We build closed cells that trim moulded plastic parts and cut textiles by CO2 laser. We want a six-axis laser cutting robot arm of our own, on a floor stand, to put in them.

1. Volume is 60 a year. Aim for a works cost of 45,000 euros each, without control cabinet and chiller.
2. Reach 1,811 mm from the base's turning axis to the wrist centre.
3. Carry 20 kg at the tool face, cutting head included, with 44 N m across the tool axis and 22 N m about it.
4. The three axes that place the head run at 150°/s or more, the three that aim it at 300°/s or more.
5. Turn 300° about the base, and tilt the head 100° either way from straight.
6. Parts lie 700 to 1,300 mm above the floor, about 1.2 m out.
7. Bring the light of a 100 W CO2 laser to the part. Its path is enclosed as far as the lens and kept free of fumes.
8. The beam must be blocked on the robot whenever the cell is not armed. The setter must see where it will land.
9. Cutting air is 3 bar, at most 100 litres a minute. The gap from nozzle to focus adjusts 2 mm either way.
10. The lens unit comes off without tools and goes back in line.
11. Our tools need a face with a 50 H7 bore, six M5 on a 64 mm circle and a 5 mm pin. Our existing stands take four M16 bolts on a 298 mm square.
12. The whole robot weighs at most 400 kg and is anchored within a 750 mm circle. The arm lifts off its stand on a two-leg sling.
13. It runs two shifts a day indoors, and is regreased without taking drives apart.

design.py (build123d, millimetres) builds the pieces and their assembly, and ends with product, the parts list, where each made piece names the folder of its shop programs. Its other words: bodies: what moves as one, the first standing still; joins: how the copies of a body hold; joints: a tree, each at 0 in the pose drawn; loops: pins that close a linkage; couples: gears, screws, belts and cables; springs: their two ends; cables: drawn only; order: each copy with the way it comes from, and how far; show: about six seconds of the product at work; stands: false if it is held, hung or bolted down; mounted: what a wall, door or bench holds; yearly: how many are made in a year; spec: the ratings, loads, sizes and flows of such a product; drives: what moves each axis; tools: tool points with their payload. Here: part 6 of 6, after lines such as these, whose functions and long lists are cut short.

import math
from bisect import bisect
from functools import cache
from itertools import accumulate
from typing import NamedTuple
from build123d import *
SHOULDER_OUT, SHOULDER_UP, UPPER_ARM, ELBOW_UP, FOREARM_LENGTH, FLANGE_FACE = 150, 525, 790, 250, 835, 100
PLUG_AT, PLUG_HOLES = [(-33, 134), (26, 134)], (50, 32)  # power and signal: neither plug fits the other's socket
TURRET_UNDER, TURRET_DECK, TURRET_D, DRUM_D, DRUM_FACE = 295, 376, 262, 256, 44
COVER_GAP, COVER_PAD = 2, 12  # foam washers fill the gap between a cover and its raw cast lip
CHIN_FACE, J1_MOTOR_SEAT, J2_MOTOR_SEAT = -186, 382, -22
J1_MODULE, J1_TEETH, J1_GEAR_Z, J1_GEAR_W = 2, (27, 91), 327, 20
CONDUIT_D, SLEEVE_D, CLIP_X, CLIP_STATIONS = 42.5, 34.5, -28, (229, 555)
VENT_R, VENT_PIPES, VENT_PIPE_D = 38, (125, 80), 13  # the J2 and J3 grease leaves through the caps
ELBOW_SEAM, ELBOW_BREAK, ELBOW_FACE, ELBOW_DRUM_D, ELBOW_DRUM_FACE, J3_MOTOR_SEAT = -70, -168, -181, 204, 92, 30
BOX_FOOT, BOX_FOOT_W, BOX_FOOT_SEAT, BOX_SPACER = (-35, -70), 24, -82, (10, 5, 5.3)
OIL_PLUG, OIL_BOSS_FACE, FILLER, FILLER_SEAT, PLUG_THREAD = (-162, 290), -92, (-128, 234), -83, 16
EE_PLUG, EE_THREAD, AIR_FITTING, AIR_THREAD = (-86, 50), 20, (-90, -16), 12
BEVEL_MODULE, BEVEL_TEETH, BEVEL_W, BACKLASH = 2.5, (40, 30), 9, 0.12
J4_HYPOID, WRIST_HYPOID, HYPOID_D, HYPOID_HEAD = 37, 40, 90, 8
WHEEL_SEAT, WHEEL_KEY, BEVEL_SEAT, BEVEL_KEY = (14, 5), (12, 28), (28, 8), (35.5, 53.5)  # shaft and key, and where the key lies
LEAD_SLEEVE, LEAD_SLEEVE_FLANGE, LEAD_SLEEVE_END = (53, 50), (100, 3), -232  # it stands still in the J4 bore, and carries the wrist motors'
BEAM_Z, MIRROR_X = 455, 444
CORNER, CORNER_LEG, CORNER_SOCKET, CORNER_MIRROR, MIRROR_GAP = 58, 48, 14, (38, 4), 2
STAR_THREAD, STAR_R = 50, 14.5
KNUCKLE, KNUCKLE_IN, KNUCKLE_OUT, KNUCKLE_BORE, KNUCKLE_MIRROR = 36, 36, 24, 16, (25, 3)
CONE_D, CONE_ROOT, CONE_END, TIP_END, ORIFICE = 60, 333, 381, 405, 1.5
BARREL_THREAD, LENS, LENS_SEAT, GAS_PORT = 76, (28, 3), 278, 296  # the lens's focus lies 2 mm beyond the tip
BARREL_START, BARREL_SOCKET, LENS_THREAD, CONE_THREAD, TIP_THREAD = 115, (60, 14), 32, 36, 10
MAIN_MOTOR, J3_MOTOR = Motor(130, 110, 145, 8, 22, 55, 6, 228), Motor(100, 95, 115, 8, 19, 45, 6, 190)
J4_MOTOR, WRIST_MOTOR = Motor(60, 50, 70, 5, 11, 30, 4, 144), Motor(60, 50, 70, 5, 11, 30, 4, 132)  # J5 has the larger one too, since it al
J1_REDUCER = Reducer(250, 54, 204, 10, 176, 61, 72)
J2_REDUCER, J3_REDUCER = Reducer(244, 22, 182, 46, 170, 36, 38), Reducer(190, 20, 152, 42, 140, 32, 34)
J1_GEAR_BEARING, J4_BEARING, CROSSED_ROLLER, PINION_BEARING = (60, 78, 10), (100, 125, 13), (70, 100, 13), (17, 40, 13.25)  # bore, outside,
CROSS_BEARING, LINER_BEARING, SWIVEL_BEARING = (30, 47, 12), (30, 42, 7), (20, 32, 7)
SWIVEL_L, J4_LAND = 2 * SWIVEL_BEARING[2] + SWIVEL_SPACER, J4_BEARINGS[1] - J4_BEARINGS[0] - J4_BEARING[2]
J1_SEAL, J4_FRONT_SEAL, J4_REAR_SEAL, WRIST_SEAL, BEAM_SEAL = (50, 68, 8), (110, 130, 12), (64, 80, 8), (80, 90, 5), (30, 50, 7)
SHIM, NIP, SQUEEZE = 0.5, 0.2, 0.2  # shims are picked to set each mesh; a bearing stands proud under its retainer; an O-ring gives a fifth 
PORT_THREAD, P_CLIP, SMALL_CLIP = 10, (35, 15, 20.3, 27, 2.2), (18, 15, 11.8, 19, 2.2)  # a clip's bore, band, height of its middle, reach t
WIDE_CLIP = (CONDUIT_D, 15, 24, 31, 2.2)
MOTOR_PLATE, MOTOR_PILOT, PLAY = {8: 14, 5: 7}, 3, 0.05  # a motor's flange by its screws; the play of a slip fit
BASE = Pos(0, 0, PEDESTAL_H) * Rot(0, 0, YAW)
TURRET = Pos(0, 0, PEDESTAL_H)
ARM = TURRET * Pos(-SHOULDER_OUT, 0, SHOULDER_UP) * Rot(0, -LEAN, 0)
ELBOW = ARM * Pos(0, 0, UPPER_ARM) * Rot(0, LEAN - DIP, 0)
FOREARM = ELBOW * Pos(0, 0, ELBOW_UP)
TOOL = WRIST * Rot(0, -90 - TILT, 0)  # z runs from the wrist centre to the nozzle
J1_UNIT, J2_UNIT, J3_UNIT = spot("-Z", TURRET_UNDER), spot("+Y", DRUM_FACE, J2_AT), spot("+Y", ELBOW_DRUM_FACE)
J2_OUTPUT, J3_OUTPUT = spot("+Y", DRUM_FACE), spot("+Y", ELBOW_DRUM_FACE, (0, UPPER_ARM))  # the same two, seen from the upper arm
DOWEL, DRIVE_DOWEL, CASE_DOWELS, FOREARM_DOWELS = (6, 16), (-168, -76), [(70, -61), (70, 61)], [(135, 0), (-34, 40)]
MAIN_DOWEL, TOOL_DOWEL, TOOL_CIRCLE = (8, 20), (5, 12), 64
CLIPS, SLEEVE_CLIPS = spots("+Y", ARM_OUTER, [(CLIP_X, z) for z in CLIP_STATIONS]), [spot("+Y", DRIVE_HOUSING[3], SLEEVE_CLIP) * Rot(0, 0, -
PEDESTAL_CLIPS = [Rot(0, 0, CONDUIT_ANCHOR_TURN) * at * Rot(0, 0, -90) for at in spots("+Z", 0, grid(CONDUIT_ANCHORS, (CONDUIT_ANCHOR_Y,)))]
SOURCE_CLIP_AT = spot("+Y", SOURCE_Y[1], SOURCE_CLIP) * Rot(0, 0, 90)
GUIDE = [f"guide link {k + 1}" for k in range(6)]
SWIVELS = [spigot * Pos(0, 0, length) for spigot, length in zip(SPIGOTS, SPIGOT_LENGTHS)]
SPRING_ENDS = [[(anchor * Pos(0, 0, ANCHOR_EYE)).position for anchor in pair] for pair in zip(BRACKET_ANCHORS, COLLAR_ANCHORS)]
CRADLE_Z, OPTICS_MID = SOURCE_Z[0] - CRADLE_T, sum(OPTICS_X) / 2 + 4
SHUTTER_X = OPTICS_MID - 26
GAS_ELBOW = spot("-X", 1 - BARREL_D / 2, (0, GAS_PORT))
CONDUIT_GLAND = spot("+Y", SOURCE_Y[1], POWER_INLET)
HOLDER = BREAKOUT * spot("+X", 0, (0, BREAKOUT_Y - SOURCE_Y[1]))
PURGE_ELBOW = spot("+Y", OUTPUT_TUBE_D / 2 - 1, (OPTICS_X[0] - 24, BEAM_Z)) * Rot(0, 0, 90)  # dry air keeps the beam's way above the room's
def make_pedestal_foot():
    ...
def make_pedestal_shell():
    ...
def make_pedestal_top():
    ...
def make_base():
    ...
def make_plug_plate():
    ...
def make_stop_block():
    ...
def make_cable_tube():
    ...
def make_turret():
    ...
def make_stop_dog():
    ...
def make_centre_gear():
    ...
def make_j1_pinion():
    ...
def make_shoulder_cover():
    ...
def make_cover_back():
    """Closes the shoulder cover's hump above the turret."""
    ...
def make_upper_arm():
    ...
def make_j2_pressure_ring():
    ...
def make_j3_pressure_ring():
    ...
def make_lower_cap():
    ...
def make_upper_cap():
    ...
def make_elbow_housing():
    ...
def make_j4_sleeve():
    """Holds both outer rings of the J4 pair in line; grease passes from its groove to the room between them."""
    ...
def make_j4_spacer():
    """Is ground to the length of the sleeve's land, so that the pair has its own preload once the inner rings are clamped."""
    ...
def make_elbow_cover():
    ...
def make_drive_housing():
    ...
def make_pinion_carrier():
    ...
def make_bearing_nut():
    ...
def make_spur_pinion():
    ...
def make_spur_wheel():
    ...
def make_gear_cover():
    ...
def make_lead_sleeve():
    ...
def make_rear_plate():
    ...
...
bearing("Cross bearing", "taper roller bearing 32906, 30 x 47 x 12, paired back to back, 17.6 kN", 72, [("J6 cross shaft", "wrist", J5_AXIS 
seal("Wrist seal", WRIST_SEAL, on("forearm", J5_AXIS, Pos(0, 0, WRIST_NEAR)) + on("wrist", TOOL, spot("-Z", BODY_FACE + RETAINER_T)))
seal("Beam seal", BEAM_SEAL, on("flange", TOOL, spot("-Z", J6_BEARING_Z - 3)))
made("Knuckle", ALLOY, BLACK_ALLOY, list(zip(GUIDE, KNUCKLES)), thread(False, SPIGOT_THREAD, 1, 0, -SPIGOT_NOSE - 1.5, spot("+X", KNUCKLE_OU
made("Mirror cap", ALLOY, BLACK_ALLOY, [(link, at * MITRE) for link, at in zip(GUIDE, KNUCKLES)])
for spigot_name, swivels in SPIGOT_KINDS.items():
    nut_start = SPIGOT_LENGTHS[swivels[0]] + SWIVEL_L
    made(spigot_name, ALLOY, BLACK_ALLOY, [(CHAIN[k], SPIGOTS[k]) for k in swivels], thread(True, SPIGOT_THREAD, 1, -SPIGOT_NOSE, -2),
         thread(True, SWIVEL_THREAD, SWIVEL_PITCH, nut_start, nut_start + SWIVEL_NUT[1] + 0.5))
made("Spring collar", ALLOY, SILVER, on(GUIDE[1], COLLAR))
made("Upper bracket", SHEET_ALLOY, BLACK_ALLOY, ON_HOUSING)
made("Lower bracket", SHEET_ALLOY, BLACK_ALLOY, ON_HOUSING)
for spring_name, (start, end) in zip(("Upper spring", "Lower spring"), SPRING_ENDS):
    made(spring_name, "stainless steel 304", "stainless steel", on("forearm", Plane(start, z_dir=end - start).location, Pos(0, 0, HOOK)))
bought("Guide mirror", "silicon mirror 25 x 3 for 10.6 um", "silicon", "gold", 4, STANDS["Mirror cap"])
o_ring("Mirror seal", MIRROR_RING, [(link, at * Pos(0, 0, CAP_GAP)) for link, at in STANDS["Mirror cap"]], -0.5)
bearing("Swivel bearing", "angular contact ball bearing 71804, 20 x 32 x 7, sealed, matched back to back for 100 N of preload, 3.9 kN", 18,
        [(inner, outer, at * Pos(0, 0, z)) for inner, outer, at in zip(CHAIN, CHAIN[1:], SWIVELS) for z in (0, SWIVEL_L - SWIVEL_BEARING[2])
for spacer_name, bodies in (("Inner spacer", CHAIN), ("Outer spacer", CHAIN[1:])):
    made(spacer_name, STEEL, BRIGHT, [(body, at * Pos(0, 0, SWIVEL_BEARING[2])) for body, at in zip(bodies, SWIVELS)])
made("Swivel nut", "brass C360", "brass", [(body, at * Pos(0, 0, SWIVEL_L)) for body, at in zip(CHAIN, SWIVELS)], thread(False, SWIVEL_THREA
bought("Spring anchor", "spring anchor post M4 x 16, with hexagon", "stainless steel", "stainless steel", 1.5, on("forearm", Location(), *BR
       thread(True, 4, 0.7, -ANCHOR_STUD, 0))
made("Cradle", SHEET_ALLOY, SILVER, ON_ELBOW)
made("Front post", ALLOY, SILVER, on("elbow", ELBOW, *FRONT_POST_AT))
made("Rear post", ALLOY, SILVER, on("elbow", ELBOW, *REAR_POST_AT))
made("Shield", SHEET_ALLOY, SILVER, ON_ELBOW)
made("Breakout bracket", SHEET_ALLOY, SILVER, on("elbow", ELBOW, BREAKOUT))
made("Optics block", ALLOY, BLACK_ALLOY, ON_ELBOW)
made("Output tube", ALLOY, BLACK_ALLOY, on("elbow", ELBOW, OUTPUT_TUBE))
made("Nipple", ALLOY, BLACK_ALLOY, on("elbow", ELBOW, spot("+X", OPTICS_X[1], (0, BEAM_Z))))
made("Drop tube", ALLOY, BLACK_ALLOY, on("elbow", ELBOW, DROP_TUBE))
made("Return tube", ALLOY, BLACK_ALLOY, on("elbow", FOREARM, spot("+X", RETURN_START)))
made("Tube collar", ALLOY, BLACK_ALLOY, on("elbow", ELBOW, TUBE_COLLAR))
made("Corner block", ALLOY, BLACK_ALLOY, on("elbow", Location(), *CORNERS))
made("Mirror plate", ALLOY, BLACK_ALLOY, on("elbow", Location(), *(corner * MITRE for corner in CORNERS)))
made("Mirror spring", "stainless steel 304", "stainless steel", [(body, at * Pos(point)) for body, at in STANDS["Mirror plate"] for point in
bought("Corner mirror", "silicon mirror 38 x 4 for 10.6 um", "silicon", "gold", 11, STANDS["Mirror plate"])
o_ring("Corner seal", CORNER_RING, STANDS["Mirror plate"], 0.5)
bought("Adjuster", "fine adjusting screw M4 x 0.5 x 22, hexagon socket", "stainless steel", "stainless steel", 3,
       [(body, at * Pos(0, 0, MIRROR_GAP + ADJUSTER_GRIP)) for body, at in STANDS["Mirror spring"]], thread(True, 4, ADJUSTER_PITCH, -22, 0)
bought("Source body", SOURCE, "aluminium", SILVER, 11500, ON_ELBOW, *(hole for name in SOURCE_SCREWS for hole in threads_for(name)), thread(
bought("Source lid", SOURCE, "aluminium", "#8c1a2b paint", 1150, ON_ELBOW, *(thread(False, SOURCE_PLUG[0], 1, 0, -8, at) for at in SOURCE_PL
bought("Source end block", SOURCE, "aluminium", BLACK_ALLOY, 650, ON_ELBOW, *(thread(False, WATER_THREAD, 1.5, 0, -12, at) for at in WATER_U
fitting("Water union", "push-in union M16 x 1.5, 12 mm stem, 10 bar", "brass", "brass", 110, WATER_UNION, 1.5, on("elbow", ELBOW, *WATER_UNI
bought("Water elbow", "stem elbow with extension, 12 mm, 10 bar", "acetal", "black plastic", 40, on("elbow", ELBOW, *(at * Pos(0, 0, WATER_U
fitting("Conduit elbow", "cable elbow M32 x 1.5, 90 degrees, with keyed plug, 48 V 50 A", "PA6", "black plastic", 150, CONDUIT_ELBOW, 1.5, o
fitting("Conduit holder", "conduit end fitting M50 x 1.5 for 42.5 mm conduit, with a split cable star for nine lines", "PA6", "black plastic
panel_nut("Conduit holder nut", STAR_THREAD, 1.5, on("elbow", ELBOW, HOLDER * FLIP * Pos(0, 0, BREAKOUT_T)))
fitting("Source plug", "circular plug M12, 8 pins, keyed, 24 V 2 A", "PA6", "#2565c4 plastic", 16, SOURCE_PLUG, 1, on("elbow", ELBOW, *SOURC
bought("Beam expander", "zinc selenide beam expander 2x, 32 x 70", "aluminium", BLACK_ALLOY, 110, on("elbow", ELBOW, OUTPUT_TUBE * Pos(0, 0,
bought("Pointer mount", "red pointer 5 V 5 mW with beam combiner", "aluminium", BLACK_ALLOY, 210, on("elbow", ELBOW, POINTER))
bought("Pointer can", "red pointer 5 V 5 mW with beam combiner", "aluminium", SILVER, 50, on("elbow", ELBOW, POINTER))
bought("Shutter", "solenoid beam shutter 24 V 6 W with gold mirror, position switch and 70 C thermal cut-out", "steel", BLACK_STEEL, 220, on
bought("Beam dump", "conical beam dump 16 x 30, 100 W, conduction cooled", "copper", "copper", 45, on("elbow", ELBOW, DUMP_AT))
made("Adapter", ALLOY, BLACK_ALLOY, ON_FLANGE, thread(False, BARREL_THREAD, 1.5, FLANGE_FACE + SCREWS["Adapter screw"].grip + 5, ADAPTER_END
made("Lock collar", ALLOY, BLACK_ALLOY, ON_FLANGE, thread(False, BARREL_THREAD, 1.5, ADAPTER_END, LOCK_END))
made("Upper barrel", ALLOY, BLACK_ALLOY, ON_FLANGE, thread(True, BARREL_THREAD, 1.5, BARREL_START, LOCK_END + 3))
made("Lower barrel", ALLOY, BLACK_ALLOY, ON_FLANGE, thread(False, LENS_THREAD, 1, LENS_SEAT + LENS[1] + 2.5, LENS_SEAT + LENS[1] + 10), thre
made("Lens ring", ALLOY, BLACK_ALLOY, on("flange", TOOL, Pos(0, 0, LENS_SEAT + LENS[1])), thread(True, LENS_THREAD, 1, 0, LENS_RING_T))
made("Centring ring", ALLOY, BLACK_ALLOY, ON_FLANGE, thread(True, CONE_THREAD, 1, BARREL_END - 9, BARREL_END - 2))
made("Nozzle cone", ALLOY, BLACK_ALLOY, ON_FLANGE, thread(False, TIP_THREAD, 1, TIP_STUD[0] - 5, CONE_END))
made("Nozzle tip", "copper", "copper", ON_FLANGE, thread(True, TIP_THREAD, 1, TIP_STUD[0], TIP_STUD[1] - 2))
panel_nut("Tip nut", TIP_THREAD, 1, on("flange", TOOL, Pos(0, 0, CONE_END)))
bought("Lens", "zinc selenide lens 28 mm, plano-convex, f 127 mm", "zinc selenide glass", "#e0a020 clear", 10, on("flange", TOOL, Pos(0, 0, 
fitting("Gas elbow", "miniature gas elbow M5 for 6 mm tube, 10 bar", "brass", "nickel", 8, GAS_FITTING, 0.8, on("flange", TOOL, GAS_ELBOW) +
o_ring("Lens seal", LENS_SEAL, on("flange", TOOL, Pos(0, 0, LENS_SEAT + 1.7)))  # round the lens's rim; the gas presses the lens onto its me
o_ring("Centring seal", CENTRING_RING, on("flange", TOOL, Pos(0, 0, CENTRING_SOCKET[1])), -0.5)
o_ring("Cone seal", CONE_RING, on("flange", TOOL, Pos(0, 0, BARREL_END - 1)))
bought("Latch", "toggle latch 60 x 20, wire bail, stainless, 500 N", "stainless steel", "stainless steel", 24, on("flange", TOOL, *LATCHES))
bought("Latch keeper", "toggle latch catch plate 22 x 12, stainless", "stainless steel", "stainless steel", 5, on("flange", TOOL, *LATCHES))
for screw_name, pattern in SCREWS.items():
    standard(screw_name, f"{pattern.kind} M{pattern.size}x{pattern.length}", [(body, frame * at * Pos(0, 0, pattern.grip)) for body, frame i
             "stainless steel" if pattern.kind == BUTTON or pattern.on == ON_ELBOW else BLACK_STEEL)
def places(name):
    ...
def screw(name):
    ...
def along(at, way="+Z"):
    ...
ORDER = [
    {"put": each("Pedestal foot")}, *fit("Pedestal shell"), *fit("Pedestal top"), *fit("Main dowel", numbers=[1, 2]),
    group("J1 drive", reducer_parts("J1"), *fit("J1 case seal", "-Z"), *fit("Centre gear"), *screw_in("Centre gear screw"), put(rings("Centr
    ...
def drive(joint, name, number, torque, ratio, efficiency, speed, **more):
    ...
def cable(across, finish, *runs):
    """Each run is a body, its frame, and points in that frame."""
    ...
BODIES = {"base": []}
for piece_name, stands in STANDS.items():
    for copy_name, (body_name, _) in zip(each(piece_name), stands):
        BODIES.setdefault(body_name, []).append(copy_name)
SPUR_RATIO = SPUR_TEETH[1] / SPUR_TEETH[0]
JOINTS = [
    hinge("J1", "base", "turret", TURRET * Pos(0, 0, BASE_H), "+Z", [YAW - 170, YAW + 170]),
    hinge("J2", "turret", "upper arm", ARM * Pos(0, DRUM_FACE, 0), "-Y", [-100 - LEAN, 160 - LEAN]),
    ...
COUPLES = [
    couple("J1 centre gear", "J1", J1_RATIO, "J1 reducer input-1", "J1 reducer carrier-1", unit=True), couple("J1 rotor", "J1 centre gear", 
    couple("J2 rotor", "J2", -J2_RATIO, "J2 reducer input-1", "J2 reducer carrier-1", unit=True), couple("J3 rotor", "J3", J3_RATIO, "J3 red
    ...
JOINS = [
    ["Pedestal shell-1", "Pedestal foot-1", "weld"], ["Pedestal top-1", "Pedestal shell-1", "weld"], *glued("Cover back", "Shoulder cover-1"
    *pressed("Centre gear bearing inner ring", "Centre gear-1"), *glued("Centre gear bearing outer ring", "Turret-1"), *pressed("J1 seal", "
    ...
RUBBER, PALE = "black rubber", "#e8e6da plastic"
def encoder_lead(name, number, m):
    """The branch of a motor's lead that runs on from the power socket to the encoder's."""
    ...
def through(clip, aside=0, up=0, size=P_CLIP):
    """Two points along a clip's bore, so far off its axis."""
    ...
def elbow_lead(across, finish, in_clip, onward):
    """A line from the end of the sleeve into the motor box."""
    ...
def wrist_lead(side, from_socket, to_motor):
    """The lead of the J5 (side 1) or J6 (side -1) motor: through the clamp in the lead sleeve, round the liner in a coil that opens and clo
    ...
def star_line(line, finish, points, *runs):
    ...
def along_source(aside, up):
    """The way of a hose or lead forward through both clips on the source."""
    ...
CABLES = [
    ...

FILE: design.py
    cable(SLEEVE_D, "#4a4844 rubber", ("elbow", ELBOW, [(-54, 297, 47), (-106, 294, 109), (-143, 257, 209), (-160, 161, 245), (-164, 89, 192), *through(SLEEVE_CLIPS[1])[::-1], (-160, 83, 76), (-167, 61, 13),
                                                        (-198, 52, -16), (-243, 44, -15), (-281, 35, 13), (-287, 24, 67), (-251, 20, 99), *through(SLEEVE_CLIPS[0])[::-1]])),  # the sleeve: it crosses the upper arm's plane where the arm never comes
    elbow_lead(8, RUBBER, (-8, 4), [(-175, 21, 60), (-156, 4, 15), (-137, -29, -13), (-117, -43, -23), (-64, -26, -51), (-60, -20, -64), (-54, -18, -85), (-35, -30, -106), (-7, -54, -95), (0, -59, -71), (0, -59, -63)]),  # J3 motor
    elbow_lead(7, RUBBER, (-8, -7), [(-173, 7, 62), (-149, -10, 36), (-119, -44, 22), (-85, -94, 21), (-105, -134, 22), (-143, -128, 24), (-152, -104, 25), (-152, -96, 25)]),  # J4 motor
    elbow_lead(12, RUBBER, (4, -8), [(-169, 5, 81), (-140, -14, 66), (-115, -42, 60), (-98, -75, 69), (-88, -101, 101), (-87, -106, 125), (-87, -107, 140)]),  # to the plug whose socket feeds the two wrist leads
    elbow_lead(8, RUBBER, (9, 5), [(-164, 17, 74), (-138, -6, 48), (-114, -41, 39), (-98, -99, 44), (-87, -150, 50), *((EE_PLUG[0], y, EE_PLUG[1]) for y in (-168, -178))]),  # tool connector
    elbow_lead(6, PALE, (0, 10), [(-170, 25, 64), (-147, 4, 29), (-117, -38, 4), (-97, -110, -12), *((AIR_FITTING[0], y, AIR_FITTING[1]) for y in (-156, -168, -178))]),  # air
    wrist_lead(1, [(-87, -86, -58), (-87, -66, -58), (-82, -45, -55), (-77, -25, -45), (-79, -13, -35), (-93, -2, -23)], [(-504, -18, 10), (-531, -5, 23), (-540, 18, 30), (-540, 30, 31), (-540, 38, 31)]),
    wrist_lead(-1, [(-87, -86, -50), (-87, -66, -50), (-89, -45, -52), (-78, -14, -47), (-77, -4, -40), (-95, 12, -18)], [(-502, -19, -9), (-534, -6, -22), (-545, 20, -30), (-546, 34, -31), (-546, 42, -31)]),
    cable(CONDUIT_D, RUBBER, ("base", BASE, [(330, 900, -479), (290, 760, -479), (254, 663, -476), (283, 421, -359), (345, 277, -216), (304, 208, -74), (188, 209, 13), *(point for clip in PEDESTAL_CLIPS for point in through(clip, size=WIDE_CLIP)),
                                             (17, 266, 19), (-75, 291, -40), (-105, 338, -253), (13, 430, -358), (152, 537, -284), (186, 531, -74), (89, 405, 71)]),
          ("turret", TURRET, [(-44, 277, 151), (-113, 216, 259), (-204, 226, 382)]),
          ("upper arm", ARM, [(-77, 255, 78), *through(CLIPS[0], size=WIDE_CLIP), (-66, 242, 385), *through(CLIPS[1], size=WIDE_CLIP), (-47, 244, 639)]),
          ("elbow", ELBOW, [(32, 265, -56), (170, 315, 45), (215, 336, 100), (241, 357, 228), (173, 319, 358), (78, 261, 412), *((HOLDER * Pos(0, 0, z)).position for z in (45, 15))])),  # the laser's conduit
    star_line("48 V", RUBBER, [(-126, 212, 477), (-134, 174, 491), (-134, 142, 492), (-149, 98, 481), *((CONDUIT_GLAND * Pos(x, 0, 24)).position for x in (52, 40))]),
    star_line("water in", PALE, [(-141, 231, 443), (-199, 160, 425), (-260, 93, 417), *along_source(-6.5, 8), (-444, 72, 410), (-482, 33, 397), (-505, -30, 389), (-542, -90, 376), (-587, -104, 387), (-611, -94, 406),
                                 (-620, -72, 436), (-620, -66, 444)]),  # outside the wrist's sweep
    star_line("water out", PALE, [(-140, 235, 459), (-203, 165, 441), (-261, 94, 431), *along_source(6.5, 8), (-462, 79, 437), (-522, 78, 473), (-567, 55, 527), (-601, 14, 532), (-618, -13, 501), (-620, -16, 482), (-620, -16, 472)]),
    star_line("fire", RUBBER, [(-128, 224, 482), (-195, 149, 447), (-256, 79, 426), *along_source(0, -9), (-445, 58, 409), (-471, 32, 398), (-503, -68, 398), (-554, -68, 421), (-574, -68, 463), (-562, -67, 500),
                               (-525, -57, 517), (-494, -56, 514), (-486, -56, 514)]),
    star_line("interlock", "#2565c4 plastic", [(-132, 229, 472), (-188, 147, 446), (-256, 78, 434), *along_source(8, -5), (-440, 72, 425), (-483, 61, 416), (-513, 29, 409), (-554, 4, 421), (-574, 5, 463), (-563, 3, 494),
                                               (-525, -15, 511), (-494, -16, 508), (-486, -16, 508)]),
    star_line("gas", PALE, [(-132, 223, 434), (-190, 146, 418), (-256, 80, 415), *along_source(-8, -5), (-438, 75, 401), (-479, 129, 381), (-524, 222, 330)], ("forearm", FOREARM, [(-640, 230, -110), (-740, 130, -150)]),
              ("flange", TOOL, [(-118, 64, 154), (-127, 50, 223), (-123, 58, 279), (-92, 66, 298), (-54, 45, 297), (-49.5, 24, GAS_PORT), (-49.5, 18, GAS_PORT)])),  # it hangs in one free loop from the front clip to the head
    star_line("pointer", RUBBER, [(-105, 211, 431), (-92, 158, 400), (-40, 100, 360), (0, 64, 300), (30, 57, 210), (60, 37, 153), (71, -8, 136), (53, -41, 143), (24, -50, 168), (16, -50, 230), (34, -58, 308), (60, -80, 384),
                                  (131, -80, 392), (190, -74, 388), (233, -75, 355), (286, -80, 367), (324, -84, 405), (340, -86, 440), (OPTICS_MID, -72, BEAM_Z)]),
    star_line("shutter", RUBBER, [(-100, 214, 468), (-99, 168, 489), (-50, 110, 492), (30, 70, 478), *through(SOURCE_CLIP_AT, -3.5, 0, SMALL_CLIP), (200, 71, 468), (273, 111, 459), (316, 106, 454), (SHUTTER_X, 88, BEAM_Z),
                                  (SHUTTER_X, 82, BEAM_Z)]),
    star_line("purge", PALE, [(-110, 202, 459), (-106, 144, 477), (-56, 95, 487), (30, 68, 470), *through(SOURCE_CLIP_AT, 2.5, 0, SMALL_CLIP), (165, 63, 452), (203, 57, 408), (263, 47, 404),
                              *((PURGE_ELBOW * Pos(x, 0, 12)).position for x in (24, 18))]),
    *(encoder_lead(name, number, m) for name, number, m in (("Main motor", 0, MAIN_MOTOR), ("Main motor", 1, MAIN_MOTOR), ("J3 motor", 0, J3_MOTOR), ("J4 motor", 0, J4_MOTOR),
                                                            ("J5 motor", 0, J4_MOTOR), ("Wrist motor", 0, WRIST_MOTOR))),
]

if __name__ == "__main__":
    assembly = Compound(children=[
        places("Pedestal foot")[0] * make_pedestal_foot(),  # Pedestal foot-1
        places("Pedestal shell")[0] * make_pedestal_shell(),  # Pedestal shell-1
        places("Pedestal top")[0] * make_pedestal_top(),  # Pedestal top-1
        places("Base")[0] * make_base(),  # Base-1
        places("Plug plate")[0] * make_plug_plate(),  # Plug plate-1
        places("Stop block")[0] * make_stop_block(),  # Stop block-1
        places("Cable tube")[0] * make_cable_tube(),  # Cable tube-1
        places("Cable tube seal")[0] * make_o_ring(*O_RINGS["Cable tube seal"]),  # Cable tube seal-1
        places("Base seal")[0] * make_o_ring(*O_RINGS["Base seal"]),  # Base seal-1
        *[at * make_ring(30, 3, 17) for at in places("Base washer")],  # Base washer
        places("Earth lock washer")[0] * make_earth_lock_washer(),  # Earth lock washer-1
        places("Earth terminal")[0] * make_earth_terminal(),  # Earth terminal-1
        places("Cable clamp")[0] * make_cable_clamp(),  # Cable clamp-1
        *[at * make_tube_guard() for at in places("Tube guard")],  # Tube guard
        places("Power connector")[0] * make_fitting(*POWER_PLUG),  # Power connector-1
        places("Power connector nut")[0] * make_panel_nut(PLUG_HOLES[0]),  # Power connector nut-1
        places("Base connector")[0] * make_fitting(*BASE_PLUG),  # Base connector-1
        places("Base connector nut")[0] * make_panel_nut(PLUG_HOLES[1]),  # Base connector nut-1
        places("Battery box")[0] * make_battery_box(),  # Battery box-1
        places("Turret")[0] * make_turret(),  # Turret-1
        places("Stop dog")[0] * make_stop_dog(),  # Stop dog-1
        places("Centre gear")[0] * make_centre_gear(),  # Centre gear-1
        places("J1 pinion")[0] * make_j1_pinion(),  # J1 pinion-1
        places("Shoulder cover")[0] * make_shoulder_cover(),  # Shoulder cover-1
        places("Cover back")[0] * make_cover_back(),  # Cover back-1
        *[at * make_ring(COVER_PAD, COVER_GAP, 4.3) for at in places("Cover pad")],  # Cover pad
        places("J1 reducer case")[0] * make_reducer_case(J1_REDUCER, "J1 case screw", J1_UNIT),  # J1 reducer case-1
        places("J1 reducer carrier")[0] * make_reducer_carrier(J1_REDUCER, "J1 carrier screw", J1_UNIT),  # J1 reducer carrier-1
        places("J1 reducer input")[0] * make_j1_input(),  # J1 reducer input-1
        places("J1 case seal")[0] * make_o_ring(*O_RINGS["J1 case seal"]),  # J1 case seal-1
        places("J2 reducer case")[0] * make_reducer_case(J2_REDUCER, "J2 case screw", J2_UNIT),  # J2 reducer case-1
        places("J2 reducer carrier")[0] * make_reducer_carrier(J2_REDUCER, "J2 output screw", J2_OUTPUT),  # J2 reducer carrier-1
        places("J2 reducer input")[0] * make_reducer_input(J2_REDUCER, MAIN_MOTOR, DRUM_FACE - J2_MOTOR_SEAT),  # J2 reducer input-1
        places("J2 case seal")[0] * make_o_ring(*O_RINGS["J2 case seal"]),  # J2 case seal-1
        places("J3 reducer case")[0] * make_reducer_case(J3_REDUCER, "J3 case screw", J3_UNIT),  # J3 reducer case-1
        places("J3 reducer carrier")[0] * make_reducer_carrier(J3_REDUCER, "J3 output screw", J3_OUTPUT),  # J3 reducer carrier-1
        places("J3 reducer input")[0] * make_reducer_input(J3_REDUCER, J3_MOTOR, ELBOW_DRUM_FACE - J3_MOTOR_SEAT),  # J3 reducer input-1
        places("J3 case seal")[0] * make_o_ring(*O_RINGS["J3 case seal"]),  # J3 case seal-1
        *[at * make_dowel(MAIN_DOWEL) for at in places("Main dowel")],  # Main dowel
        *[at * make_motor_stator(MAIN_MOTOR) for at in places("Main motor stator")],  # Main motor stator
        *[at * make_motor_brake(MAIN_MOTOR) for at in places("Main motor brake")],  # Main motor brake
        *[at * make_motor_encoder(MAIN_MOTOR) for at in places("Main motor encoder")],  # Main motor encoder
        *[at * make_motor_rotor(MAIN_MOTOR) for at in places("Main motor rotor")],  # Main motor rotor
        places("J3 motor stator")[0] * make_motor_stator(J3_MOTOR),  # J3 motor stator-1
        places("J3 motor brake")[0] * make_motor_brake(J3_MOTOR),  # J3 motor brake-1
        places("J3 motor encoder")[0] * make_motor_encoder(J3_MOTOR),  # J3 motor encoder-1
        places("J3 motor rotor")[0] * make_motor_rotor(J3_MOTOR),  # J3 motor rotor-1
        places("J4 motor stator")[0] * make_motor_stator(J4_MOTOR),  # J4 motor stator-1
        places("J4 motor brake")[0] * make_motor_brake(J4_MOTOR),  # J4 motor brake-1
        places("J4 motor encoder")[0] * make_motor_encoder(J4_MOTOR),  # J4 motor encoder-1
        places("J4 motor rotor")[0] * make_motor_rotor(J4_MOTOR),  # J4 motor rotor-1
        places("J5 motor stator")[0] * make_motor_stator(J4_MOTOR),  # J5 motor stator-1
        places("J5 motor brake")[0] * make_motor_brake(J4_MOTOR),  # J5 motor brake-1
        places("J5 motor encoder")[0] * make_motor_encoder(J4_MOTOR),  # J5 motor encoder-1
        places("J5 motor rotor")[0] * make_motor_rotor(J4_MOTOR),  # J5 motor rotor-1
        places("Wrist motor stator")[0] * make_motor_stator(WRIST_MOTOR),  # Wrist motor stator-1
        places("Wrist motor brake")[0] * make_motor_brake(WRIST_MOTOR),  # Wrist motor brake-1
        places("Wrist motor encoder")[0] * make_motor_encoder(WRIST_MOTOR),  # Wrist motor encoder-1
        places("Wrist motor rotor")[0] * make_motor_rotor(WRIST_MOTOR),  # Wrist motor rotor-1
        places("Centre gear bearing inner ring")[0] * make_bearing(J1_GEAR_BEARING, True),  # Centre gear bearing inner ring-1
        places("Centre gear bearing outer ring")[0] * make_bearing(J1_GEAR_BEARING, False),  # Centre gear bearing outer ring-1
        places("J1 seal")[0] * make_seal(J1_SEAL),  # J1 seal-1
        *[at * make_eye_bolt() for at in places("Eye bolt")],  # Eye bolt
        *[at * make_lifting_sleeve() for at in places("Lifting sleeve")],  # Lifting sleeve
        *[at * make_grease_nipple() for at in places("Grease nipple")],  # Grease nipple
        *[at * make_taper_plug() for at in places("Vent plug")],  # Vent plug
        *[at * make_p_clip(SMALL_CLIP) for at in places("Lead clip")],  # Lead clip
        places("Upper arm")[0] * make_upper_arm(),  # Upper arm-1
        places("Lower cap")[0] * make_lower_cap(),  # Lower cap-1
        places("Upper cap")[0] * make_upper_cap(),  # Upper cap-1
        places("J2 pressure ring")[0] * make_j2_pressure_ring(),  # J2 pressure ring-1
        places("J2 vent pipe")[0] * make_vent_pipe(VENT_PIPES[0]),  # J2 vent pipe-1
        places("J3 pressure ring")[0] * make_j3_pressure_ring(),  # J3 pressure ring-1
        places("J3 vent pipe")[0] * make_vent_pipe(VENT_PIPES[1]),  # J3 vent pipe-1
        *[at * make_grommet() for at in places("Grommet")],  # Grommet
        *[at * make_hole_plug() for at in places("Hole plug")],  # Hole plug
        *[at * make_o_ring(*O_RINGS["Arm seal"]) for at in places("Arm seal")],  # Arm seal
        *[at * make_p_clip(P_CLIP) for at in places("Conduit clip")],  # Conduit clip
        *[at * make_p_clip(WIDE_CLIP) for at in places("Wide clip")],  # Wide clip
        places("J2 buffer")[0] * make_buffer(),  # J2 buffer-1
        places("J3 buffer")[0] * make_buffer(),  # J3 buffer-1
        places("Elbow housing")[0] * make_elbow_housing(),  # Elbow housing-1
        places("J4 sleeve")[0] * make_j4_sleeve(),  # J4 sleeve-1
        places("Elbow cover")[0] * make_elbow_cover(),  # Elbow cover-1
        places("Drive housing")[0] * make_drive_housing(),  # Drive housing-1
        places("Motor box")[0] * make_motor_box(),  # Motor box-1
        places("Pinion carrier")[0] * make_pinion_carrier(),  # Pinion carrier-1
        places("Bearing nut")[0] * make_bearing_nut(),  # Bearing nut-1
        *[at * make_spur_pinion() for at in places("Spur pinion")],  # Spur pinion
        *[at * make_spur_wheel() for at in places("Spur wheel")],  # Spur wheel
        *[at * make_key(WHEEL_SEAT, WHEEL_KEY) for at in places("Wheel key")],  # Wheel key
        places("Gear cover")[0] * make_gear_cover(),  # Gear cover-1
        places("Gear cover seal")[0] * make_o_ring(*O_RINGS["Gear cover seal"]),  # Gear cover seal-1
        places("Lead sleeve")[0] * make_lead_sleeve(),  # Lead sleeve-1
        *[at * make_standoff() for at in places("Standoff")],  # Standoff
        places("Rear plate")[0] * make_rear_plate(),  # Rear plate-1
        places("Lead plate")[0] * make_lead_plate(),  # Lead plate-1
        *[at * make_bearing(PINION_BEARING, True) for at in places("Pinion bearing inner ring")],  # Pinion bearing inner ring
        *[at * make_bearing(PINION_BEARING, False) for at in places("Pinion bearing outer ring")],  # Pinion bearing outer ring
        *[at * make_ring(PINION_BEARING[1] - PLAY, SHIM, 28) for at in places("Pinion shim")],  # Pinion shim
        *[at * make_bearing(J4_BEARING, True) for at in places("J4 bearing inner ring")],  # J4 bearing inner ring
        *[at * make_bearing(J4_BEARING, False) for at in places("J4 bearing outer ring")],  # J4 bearing outer ring
        places("Liner bearing inner ring")[0] * make_bearing(LINER_BEARING, True),  # Liner bearing inner ring-1
        places("Liner bearing outer ring")[0] * make_bearing(LINER_BEARING, False),  # Liner bearing outer ring-1
        places("J4 front seal")[0] * make_seal(J4_FRONT_SEAL),  # J4 front seal-1
        places("J4 rear seal")[0] * make_seal(J4_REAR_SEAL),  # J4 rear seal-1
        places("J4 ring gear")[0] * make_j4_ring(),  # J4 ring gear-1
        places("J4 spacer")[0] * make_j4_spacer(),  # J4 spacer-1
        places("Mesh shim")[0] * make_mesh_shim(),  # Mesh shim-1
        places("Preload shim")[0] * make_preload_shim(),  # Preload shim-1
        places("J4 hypoid pinion")[0] * make_hypoid_pinion("J4"),  # J4 hypoid pinion-1
        *[at * make_screw_plug() for at in places("Screw plug")],  # Screw plug
        *[at * make_ring(20, 1.5, PLUG_THREAD + 0.2) for at in places("Plug washer")],  # Plug washer
        places("Box spacer")[0] * make_ring(*BOX_SPACER),  # Box spacer-1
        places("Lead elbow")[0] * make_fitting(*LEAD_ELBOW),  # Lead elbow-1
        places("Tool connector")[0] * make_fitting(*EE_ELBOW),  # Tool connector-1
        places("Tool connector nut")[0] * make_panel_nut(EE_THREAD),  # Tool connector nut-1
        *[at * make_fitting(*AIR_UNION) for at in places("Air union")],  # Air union
        *[at * make_panel_nut(AIR_THREAD) for at in places("Air union nut")],  # Air union nut
        *[at * make_dowel(DOWEL) for at in places("Dowel")],  # Dowel
        places("Forearm")[0] * make_forearm(),  # Forearm-1
        *[at * make_hatch_cover() for at in places("Hatch cover")],  # Hatch cover
        *[at * make_lead_clamp() for at in places("Lead clamp")],  # Lead clamp
        places("Clamp band")[0] * make_ring(LEAD_SLEEVE[1] + 1.2, 7, LEAD_SLEEVE[1]),  # Clamp band-1
        places("Seal sleeve")[0] * make_seal_sleeve(),  # Seal sleeve-1
        places("Liner")[0] * make_liner(),  # Liner-1
        places("Liner bush")[0] * make_liner_bush(),  # Liner bush-1
        places("Gear case")[0] * make_gear_case(),  # Gear case-1
        places("Bearing plate")[0] * make_bearing_plate(),  # Bearing plate-1
        places("Wrist housing")[0] * make_wrist_housing(),  # Wrist housing-1
        places("J5 retainer")[0] * make_j5_retainer(),  # J5 retainer-1
        places("Wrist cover")[0] * make_wrist_cover(),  # Wrist cover-1
        places("Wrist cover seal")[0] * make_o_ring(*O_RINGS["Wrist cover seal"]),  # Wrist cover seal-1
        places("J5 hub")[0] * make_j5_hub(),  # J5 hub-1
        places("Cross shaft")[0] * make_cross_shaft(),  # Cross shaft-1
        places("Cone shim")[0] * make_cone_shim(),  # Cone shim-1
        places("Bearing spacer")[0] * make_bearing_spacer(),  # Bearing spacer-1
        places("Shaft shim")[0] * make_shaft_shim(),  # Shaft shim-1
        *[at * make_wrist_shim() for at in places("Wrist shim")],  # Wrist shim
        places("Wrist body")[0] * make_wrist_body(),  # Wrist body-1
        places("J6 retainer")[0] * make_j6_retainer(),  # J6 retainer-1
        places("J6 retainer seal")[0] * make_o_ring(*O_RINGS["J6 retainer seal"]),  # J6 retainer seal-1
        places("Flange")[0] * make_flange(),  # Flange-1
        places("Tool dowel")[0] * make_dowel(TOOL_DOWEL),  # Tool dowel-1
        places("Swivel cap")[0] * make_swivel_cap(),  # Swivel cap-1
        *[at * make_wrist_ring() for at in places("Wrist ring gear")],  # Wrist ring gear
        *[at * make_hypoid_pinion("J5") for at in places("Wrist hypoid pinion")],  # Wrist hypoid pinion
        places("Shaft bevel gear")[0] * make_shaft_bevel(),  # Shaft bevel gear-1
        places("Flange bevel gear")[0] * make_flange_bevel(),  # Flange bevel gear-1
        *[at * make_bevel_key() for at in places("Bevel key")],  # Bevel key
        places("Bevel shim")[0] * make_ring(40, SHIM, BEVEL_SEAT[0] + PLAY),  # Bevel shim-1
        places("End washer")[0] * make_end_washer(),  # End washer-1
        *[at * make_crossed_roller(True) for at in places("Crossed roller inner ring")],  # Crossed roller inner ring
        *[at * make_crossed_roller(False) for at in places("Crossed roller outer ring")],  # Crossed roller outer ring
        *[at * make_bearing(CROSS_BEARING, True) for at in places("Cross bearing inner ring")],  # Cross bearing inner ring
        *[at * make_bearing(CROSS_BEARING, False) for at in places("Cross bearing outer ring")],  # Cross bearing outer ring
        *[at * make_seal(WRIST_SEAL) for at in places("Wrist seal")],  # Wrist seal
        places("Beam seal")[0] * make_seal(BEAM_SEAL),  # Beam seal-1
        *[at * make_knuckle() for at in places("Knuckle")],  # Knuckle
        *[at * make_mirror_cap() for at in places("Mirror cap")],  # Mirror cap
        *[at * make_short_spigot() for at in places("Short spigot")],  # Short spigot
        *[at * make_guide_tube() for at in places("Guide tube")],  # Guide tube
        places("Last tube")[0] * make_last_tube(),  # Last tube-1
        places("Spring collar")[0] * make_spring_collar(),  # Spring collar-1
        places("Upper bracket")[0] * make_upper_bracket(),  # Upper bracket-1
        places("Lower bracket")[0] * make_lower_bracket(),  # Lower bracket-1
        places("Upper spring")[0] * make_upper_spring(),  # Upper spring-1
        places("Lower spring")[0] * make_lower_spring(),  # Lower spring-1
        *[at * make_ring(*KNUCKLE_MIRROR) for at in places("Guide mirror")],  # Guide mirror
        *[at * make_o_ring(*O_RINGS["Mirror seal"]) for at in places("Mirror seal")],  # Mirror seal
        *[at * make_bearing(SWIVEL_BEARING, True) for at in places("Swivel bearing inner ring")],  # Swivel bearing inner ring
        *[at * make_bearing(SWIVEL_BEARING, False) for at in places("Swivel bearing outer ring")],  # Swivel bearing outer ring
        *[at * make_inner_spacer() for at in places("Inner spacer")],  # Inner spacer
        *[at * make_outer_spacer() for at in places("Outer spacer")],  # Outer spacer
        *[at * make_swivel_nut() for at in places("Swivel nut")],  # Swivel nut
        *[at * make_anchor() for at in places("Spring anchor")],  # Spring anchor
        places("Cradle")[0] * make_cradle(),  # Cradle-1
        *[at * make_front_post() for at in places("Front post")],  # Front post
        *[at * make_rear_post() for at in places("Rear post")],  # Rear post
        places("Shield")[0] * make_shield(),  # Shield-1
        places("Breakout bracket")[0] * make_breakout_bracket(),  # Breakout bracket-1
        places("Optics block")[0] * make_optics_block(),  # Optics block-1
        places("Output tube")[0] * make_output_tube(),  # Output tube-1
        places("Nipple")[0] * make_nipple(),  # Nipple-1
        places("Drop tube")[0] * make_drop_tube(),  # Drop tube-1
        places("Return tube")[0] * make_return_tube(),  # Return tube-1
        places("Tube collar")[0] * make_tube_collar(),  # Tube collar-1
        *[at * make_corner_block() for at in places("Corner block")],  # Corner block
        *[at * make_mirror_plate() for at in places("Mirror plate")],  # Mirror plate
        *[at * make_mirror_spring() for at in places("Mirror spring")],  # Mirror spring
        *[at * make_ring(*CORNER_MIRROR) for at in places("Corner mirror")],  # Corner mirror
        *[at * make_o_ring(*O_RINGS["Corner seal"]) for at in places("Corner seal")],  # Corner seal
        *[at * make_screw("ISO4762", 4, 22) for at in places("Adjuster")],  # Adjuster
        places("Source body")[0] * make_source_body(),  # Source body-1
        places("Source lid")[0] * make_source_lid(),  # Source lid-1
        places("Source end block")[0] * make_source_end(),  # Source end block-1
        *[at * make_fitting(*WATER_UNION) for at in places("Water union")],  # Water union
        *[at * make_fitting(*WATER_ELBOW) for at in places("Water elbow")],  # Water elbow
        places("Conduit elbow")[0] * make_fitting(*CONDUIT_ELBOW),  # Conduit elbow-1
        places("Conduit holder")[0] * make_conduit_holder(),  # Conduit holder-1
        places("Conduit holder nut")[0] * make_panel_nut(STAR_THREAD),  # Conduit holder nut-1
        *[at * make_fitting(*SOURCE_PLUG) for at in places("Source plug")],  # Source plug
        places("Beam expander")[0] * make_expander(),  # Beam expander-1
        places("Pointer mount")[0] * make_pointer_mount(),  # Pointer mount-1
        places("Pointer can")[0] * make_pointer_can(),  # Pointer can-1
        places("Shutter")[0] * make_shutter(),  # Shutter-1
        places("Beam dump")[0] * make_beam_dump(),  # Beam dump-1
        places("Adapter")[0] * make_adapter(),  # Adapter-1
        places("Lock collar")[0] * make_lock_collar(),  # Lock collar-1
        places("Upper barrel")[0] * make_upper_barrel(),  # Upper barrel-1

        places("Lower barrel")[0] * make_lower_barrel(),  # Lower barrel-1
        places("Lens ring")[0] * make_lens_ring(),  # Lens ring-1
        places("Centring ring")[0] * make_centring_ring(),  # Centring ring-1
        places("Nozzle cone")[0] * make_nozzle_cone(),  # Nozzle cone-1
        places("Nozzle tip")[0] * make_nozzle_tip(),  # Nozzle tip-1
        places("Tip nut")[0] * make_panel_nut(TIP_THREAD),  # Tip nut-1
        places("Lens")[0] * make_lens(),  # Lens-1
        *[at * make_fitting(*GAS_FITTING) for at in places("Gas elbow")],  # Gas elbow
        places("Lens seal")[0] * make_o_ring(*O_RINGS["Lens seal"]),  # Lens seal-1
        places("Centring seal")[0] * make_o_ring(*O_RINGS["Centring seal"]),  # Centring seal-1
        places("Cone seal")[0] * make_o_ring(*O_RINGS["Cone seal"]),  # Cone seal-1
        *[at * make_latch() for at in places("Latch")],  # Latch
        *[at * make_keeper() for at in places("Latch keeper")],  # Latch keeper
        *[at * screw("Base bolt") for at in places("Base bolt")],  # Base bolt
        places("Earth screw")[0] * screw("Earth screw"),  # Earth screw-1
        *[at * screw("Pedestal clip screw") for at in places("Pedestal clip screw")],  # Pedestal clip screw
        places("Clamp clip screw")[0] * screw("Clamp clip screw"),  # Clamp clip screw-1
        *[at * screw("J1 carrier screw") for at in places("J1 carrier screw")],  # J1 carrier screw
        *[at * screw("Cable tube screw") for at in places("Cable tube screw")],  # Cable tube screw
        *[at * screw("Plug plate screw") for at in places("Plug plate screw")],  # Plug plate screw
        *[at * screw("Battery box screw") for at in places("Battery box screw")],  # Battery box screw
        *[at * screw("Stop block screw") for at in places("Stop block screw")],  # Stop block screw
        *[at * screw("J1 case screw") for at in places("J1 case screw")],  # J1 case screw
        *[at * screw("Centre gear screw") for at in places("Centre gear screw")],  # Centre gear screw
        *[at * screw("J1 motor screw") for at in places("J1 motor screw")],  # J1 motor screw
        *[at * screw("J2 motor screw") for at in places("J2 motor screw")],  # J2 motor screw
        *[at * screw("J2 case screw") for at in places("J2 case screw")],  # J2 case screw
        *[at * screw("Shoulder cover screw") for at in places("Shoulder cover screw")],  # Shoulder cover screw
        places("Dog screw")[0] * screw("Dog screw"),  # Dog screw-1
        places("Harness clip screw")[0] * screw("Harness clip screw"),  # Harness clip screw-1
        places("Lead clip screw")[0] * screw("Lead clip screw"),  # Lead clip screw-1
        *[at * screw("Lifting bolt") for at in places("Lifting bolt")],  # Lifting bolt
        *[at * screw("J2 output screw") for at in places("J2 output screw")],  # J2 output screw
        *[at * screw("J3 output screw") for at in places("J3 output screw")],  # J3 output screw
        *[at * screw("Lower cap screw") for at in places("Lower cap screw")],  # Lower cap screw
        *[at * screw("Upper cap screw") for at in places("Upper cap screw")],  # Upper cap screw
        *[at * screw("Buffer screw") for at in places("Buffer screw")],  # Buffer screw
        *[at * screw("Conduit clip screw") for at in places("Conduit clip screw")],  # Conduit clip screw
        places("Sleeve clip screw")[0] * screw("Sleeve clip screw"),  # Sleeve clip screw-1
        places("Neck clip screw")[0] * screw("Neck clip screw"),  # Neck clip screw-1
        places("Eye plug")[0] * screw("Eye plug"),  # Eye plug-1
        *[at * screw("J3 case screw") for at in places("J3 case screw")],  # J3 case screw
        *[at * screw("J3 motor screw") for at in places("J3 motor screw")],  # J3 motor screw
        *[at * screw("Elbow cover screw") for at in places("Elbow cover screw")],  # Elbow cover screw
        *[at * screw("Drive housing screw") for at in places("Drive housing screw")],  # Drive housing screw
        *[at * screw("J4 motor screw") for at in places("J4 motor screw")],  # J4 motor screw
        *[at * screw("Rear plate screw") for at in places("Rear plate screw")],  # Rear plate screw
        *[at * screw("Lead sleeve screw") for at in places("Lead sleeve screw")],  # Lead sleeve screw
        *[at * screw("Lead plate screw") for at in places("Lead plate screw")],  # Lead plate screw
        *[at * screw("Motor box screw") for at in places("Motor box screw")],  # Motor box screw
        places("Box foot screw")[0] * screw("Box foot screw"),  # Box foot screw-1
        *[at * screw("Front post screw") for at in places("Front post screw")],  # Front post screw
        *[at * screw("Rear post screw") for at in places("Rear post screw")],  # Rear post screw
        *[at * screw("Cradle screw") for at in places("Cradle screw")],  # Cradle screw
        *[at * screw("Source screw") for at in places("Source screw")],  # Source screw
        *[at * screw("Hose clip screw") for at in places("Hose clip screw")],  # Hose clip screw
        *[at * screw("Breakout screw") for at in places("Breakout screw")],  # Breakout screw
        *[at * screw("Optics block screw") for at in places("Optics block screw")],  # Optics block screw
        *[at * screw("Shield screw") for at in places("Shield screw")],  # Shield screw
        *[at * screw("Source lid screw") for at in places("Source lid screw")],  # Source lid screw
        *[at * screw("Source end screw") for at in places("Source end screw")],  # Source end screw
        *[at * screw("Pointer screw") for at in places("Pointer screw")],  # Pointer screw
        *[at * screw("Shutter screw") for at in places("Shutter screw")],  # Shutter screw
        *[at * screw("Post set screw") for at in places("Post set screw")],  # Post set screw
        *[at * screw("Collar set screw") for at in places("Collar set screw")],  # Collar set screw
        places("Sight plug")[0] * screw("Sight plug"),  # Sight plug-1
        *[at * screw("Blanking screw") for at in places("Blanking screw")],  # Blanking screw
        *[at * screw("Block set screw") for at in places("Block set screw")],  # Block set screw
        places("Expander set screw")[0] * screw("Expander set screw"),  # Expander set screw-1
        *[at * screw("Corner set screw") for at in places("Corner set screw")],  # Corner set screw
        *[at * screw("J4 ring screw") for at in places("J4 ring screw")],  # J4 ring screw
        *[at * screw("Gear case screw") for at in places("Gear case screw")],  # Gear case screw
        *[at * screw("Gear plate screw") for at in places("Gear plate screw")],  # Gear plate screw
        *[at * screw("Far housing screw") for at in places("Far housing screw")],  # Far housing screw
        *[at * screw("Near housing screw") for at in places("Near housing screw")],  # Near housing screw
        *[at * screw("Wrist motor screw") for at in places("Wrist motor screw")],  # Wrist motor screw
        *[at * screw("Liner bush screw") for at in places("Liner bush screw")],  # Liner bush screw
        *[at * screw("Hatch screw") for at in places("Hatch screw")],  # Hatch screw
        *[at * screw("J5 retainer screw") for at in places("J5 retainer screw")],  # J5 retainer screw
        *[at * screw("Bearing plate screw") for at in places("Bearing plate screw")],  # Bearing plate screw
        *[at * screw("Wrist cover screw") for at in places("Wrist cover screw")],  # Wrist cover screw
        *[at * screw("Bracket screw") for at in places("Bracket screw")],  # Bracket screw
        *[at * screw("J5 ring screw") for at in places("J5 ring screw")],  # J5 ring screw
        *[at * screw("J6 ring screw") for at in places("J6 ring screw")],  # J6 ring screw
        places("Bevel screw")[0] * screw("Bevel screw"),  # Bevel screw-1
        *[at * screw("Wrist body screw") for at in places("Wrist body screw")],  # Wrist body screw
        *[at * screw("J6 retainer screw") for at in places("J6 retainer screw")],  # J6 retainer screw
        *[at * screw("Swivel cap screw") for at in places("Swivel cap screw")],  # Swivel cap screw
        *[at * screw("Flange screw") for at in places("Flange screw")],  # Flange screw
        *[at * screw("Adapter screw") for at in places("Adapter screw")],  # Adapter screw
        *[at * screw("Centring screw") for at in places("Centring screw")],  # Centring screw
        *[at * screw("Latch screw") for at in places("Latch screw")],  # Latch screw
        *[at * screw("Keeper screw") for at in places("Keeper screw")],  # Keeper screw
        *[at * screw("Mirror cap screw") for at in places("Mirror cap screw")],  # Mirror cap screw
        places("J1 pinion set screw")[0] * screw("J1 pinion set screw"),  # J1 pinion set screw-1
        *[at * screw("Spur pinion set screw") for at in places("Spur pinion set screw")],  # Spur pinion set screw
        *[at * screw("Spur wheel set screw") for at in places("Spur wheel set screw")],  # Spur wheel set screw
    ])

product = {
    "name": "CO2 laser cutting robot, six axes, 20 kg, 1811 mm",
    "yearly": 60,
    "pieces": PIECES,
    "bodies": BODIES,
    "joins": JOINS,
    "joints": JOINTS,
    "couples": COUPLES,
    "loops": [{"between": [GUIDE[-1], "wrist"], "at": list((SWIVELS[-1] * Pos(0, 0, z)).position), "axis": along(TOOL)} for z in (SWIVEL_BEARING[2] / 2, SWIVEL_L - SWIVEL_BEARING[2] / 2)],  # the last swivel's two rows of balls
    "springs": [{"copy": f"{name}-1", "from": ["forearm", list(start)], "to": [GUIDE[1], list(end)]} for name, (start, end) in zip(("Upper spring", "Lower spring"), SPRING_ENDS)],
    "drives": [drive("J1", "Main motor", 1, 12, J1_RATIO * J1_TEETH[1] / J1_TEETH[0], 0.8, 195), drive("J2", "Main motor", 2, 12, J2_RATIO, 0.85, 175), drive("J3", "J3 motor", 1, 4.8, J3_RATIO, 0.85, 180),
               drive("J4", "J4 motor", 1, 1.6, SPUR_RATIO * J4_HYPOID, 0.7, 360), drive("J5", "J5 motor", 1, 1.6, SPUR_RATIO * WRIST_HYPOID, 0.7, 360),
               drive("J6", "Wrist motor", 1, 1.1, SPUR_RATIO * WRIST_HYPOID * BEVEL_TEETH[1] / BEVEL_TEETH[0], 0.65, 550, **{"with": "J5"})],
    "tools": [{"on": "Flange-1", "at": list((TOOL * Pos(0, 0, FLANGE_FACE)).position), "payload_kg": 20}],
    "cables": CABLES,
    "order": ORDER,
    "show": [{"move": {"J1": -22, "J2": -13.9, "J3": 20.7, "J5": -6.8}, "seconds": 0.8}, {"move": {"J2": 14.4, "J3": -23.8, "J5": 9.4}, "seconds": 0.8}, {"move": {"J1": 22, "J6": 140}, "seconds": 1.2},
             {"move": {"J2": -13.9, "J3": 20.7, "J4": 25, "J5": -24, "J6": -140}, "seconds": 1.2}, {"move": {"J1": 0, "J2": 51.5, "J3": -64.3, "J4": -25, "J5": 11.8}, "seconds": 1.2},
             {"move": {"J2": 0, "J3": 0, "J4": 0, "J5": 0, "J6": 0}, "seconds": 1}],
    "stands": False,
    "mounted": ["Pedestal foot-1"],
    "spec": {"grams": 355000,  # the arm's 250 kg; source, optics and head 25 kg and the pedestal 80 kg are estimates
             # The gear chambers are greased with their vents open, and the beam's way has only its purge air
             "loads": [*({"in": f"{name}-1", "bar": 0.3} for name in ("Turret", "Gear cover", "Wrist cover")), {"in": "Mirror cap-1", "bar": 0.05}],
             # Cutting air, switched in the cabinet; only the room under the lens is under pressure
             "flows": [{"of": "air", "bar": 3, "in": list((TOOL * GAS_ELBOW * Pos(0, 0, -10)).position), "out": list((TOOL * Pos(0, 0, TIP_END - 2)).position), "bore": ORIFICE}]},
}
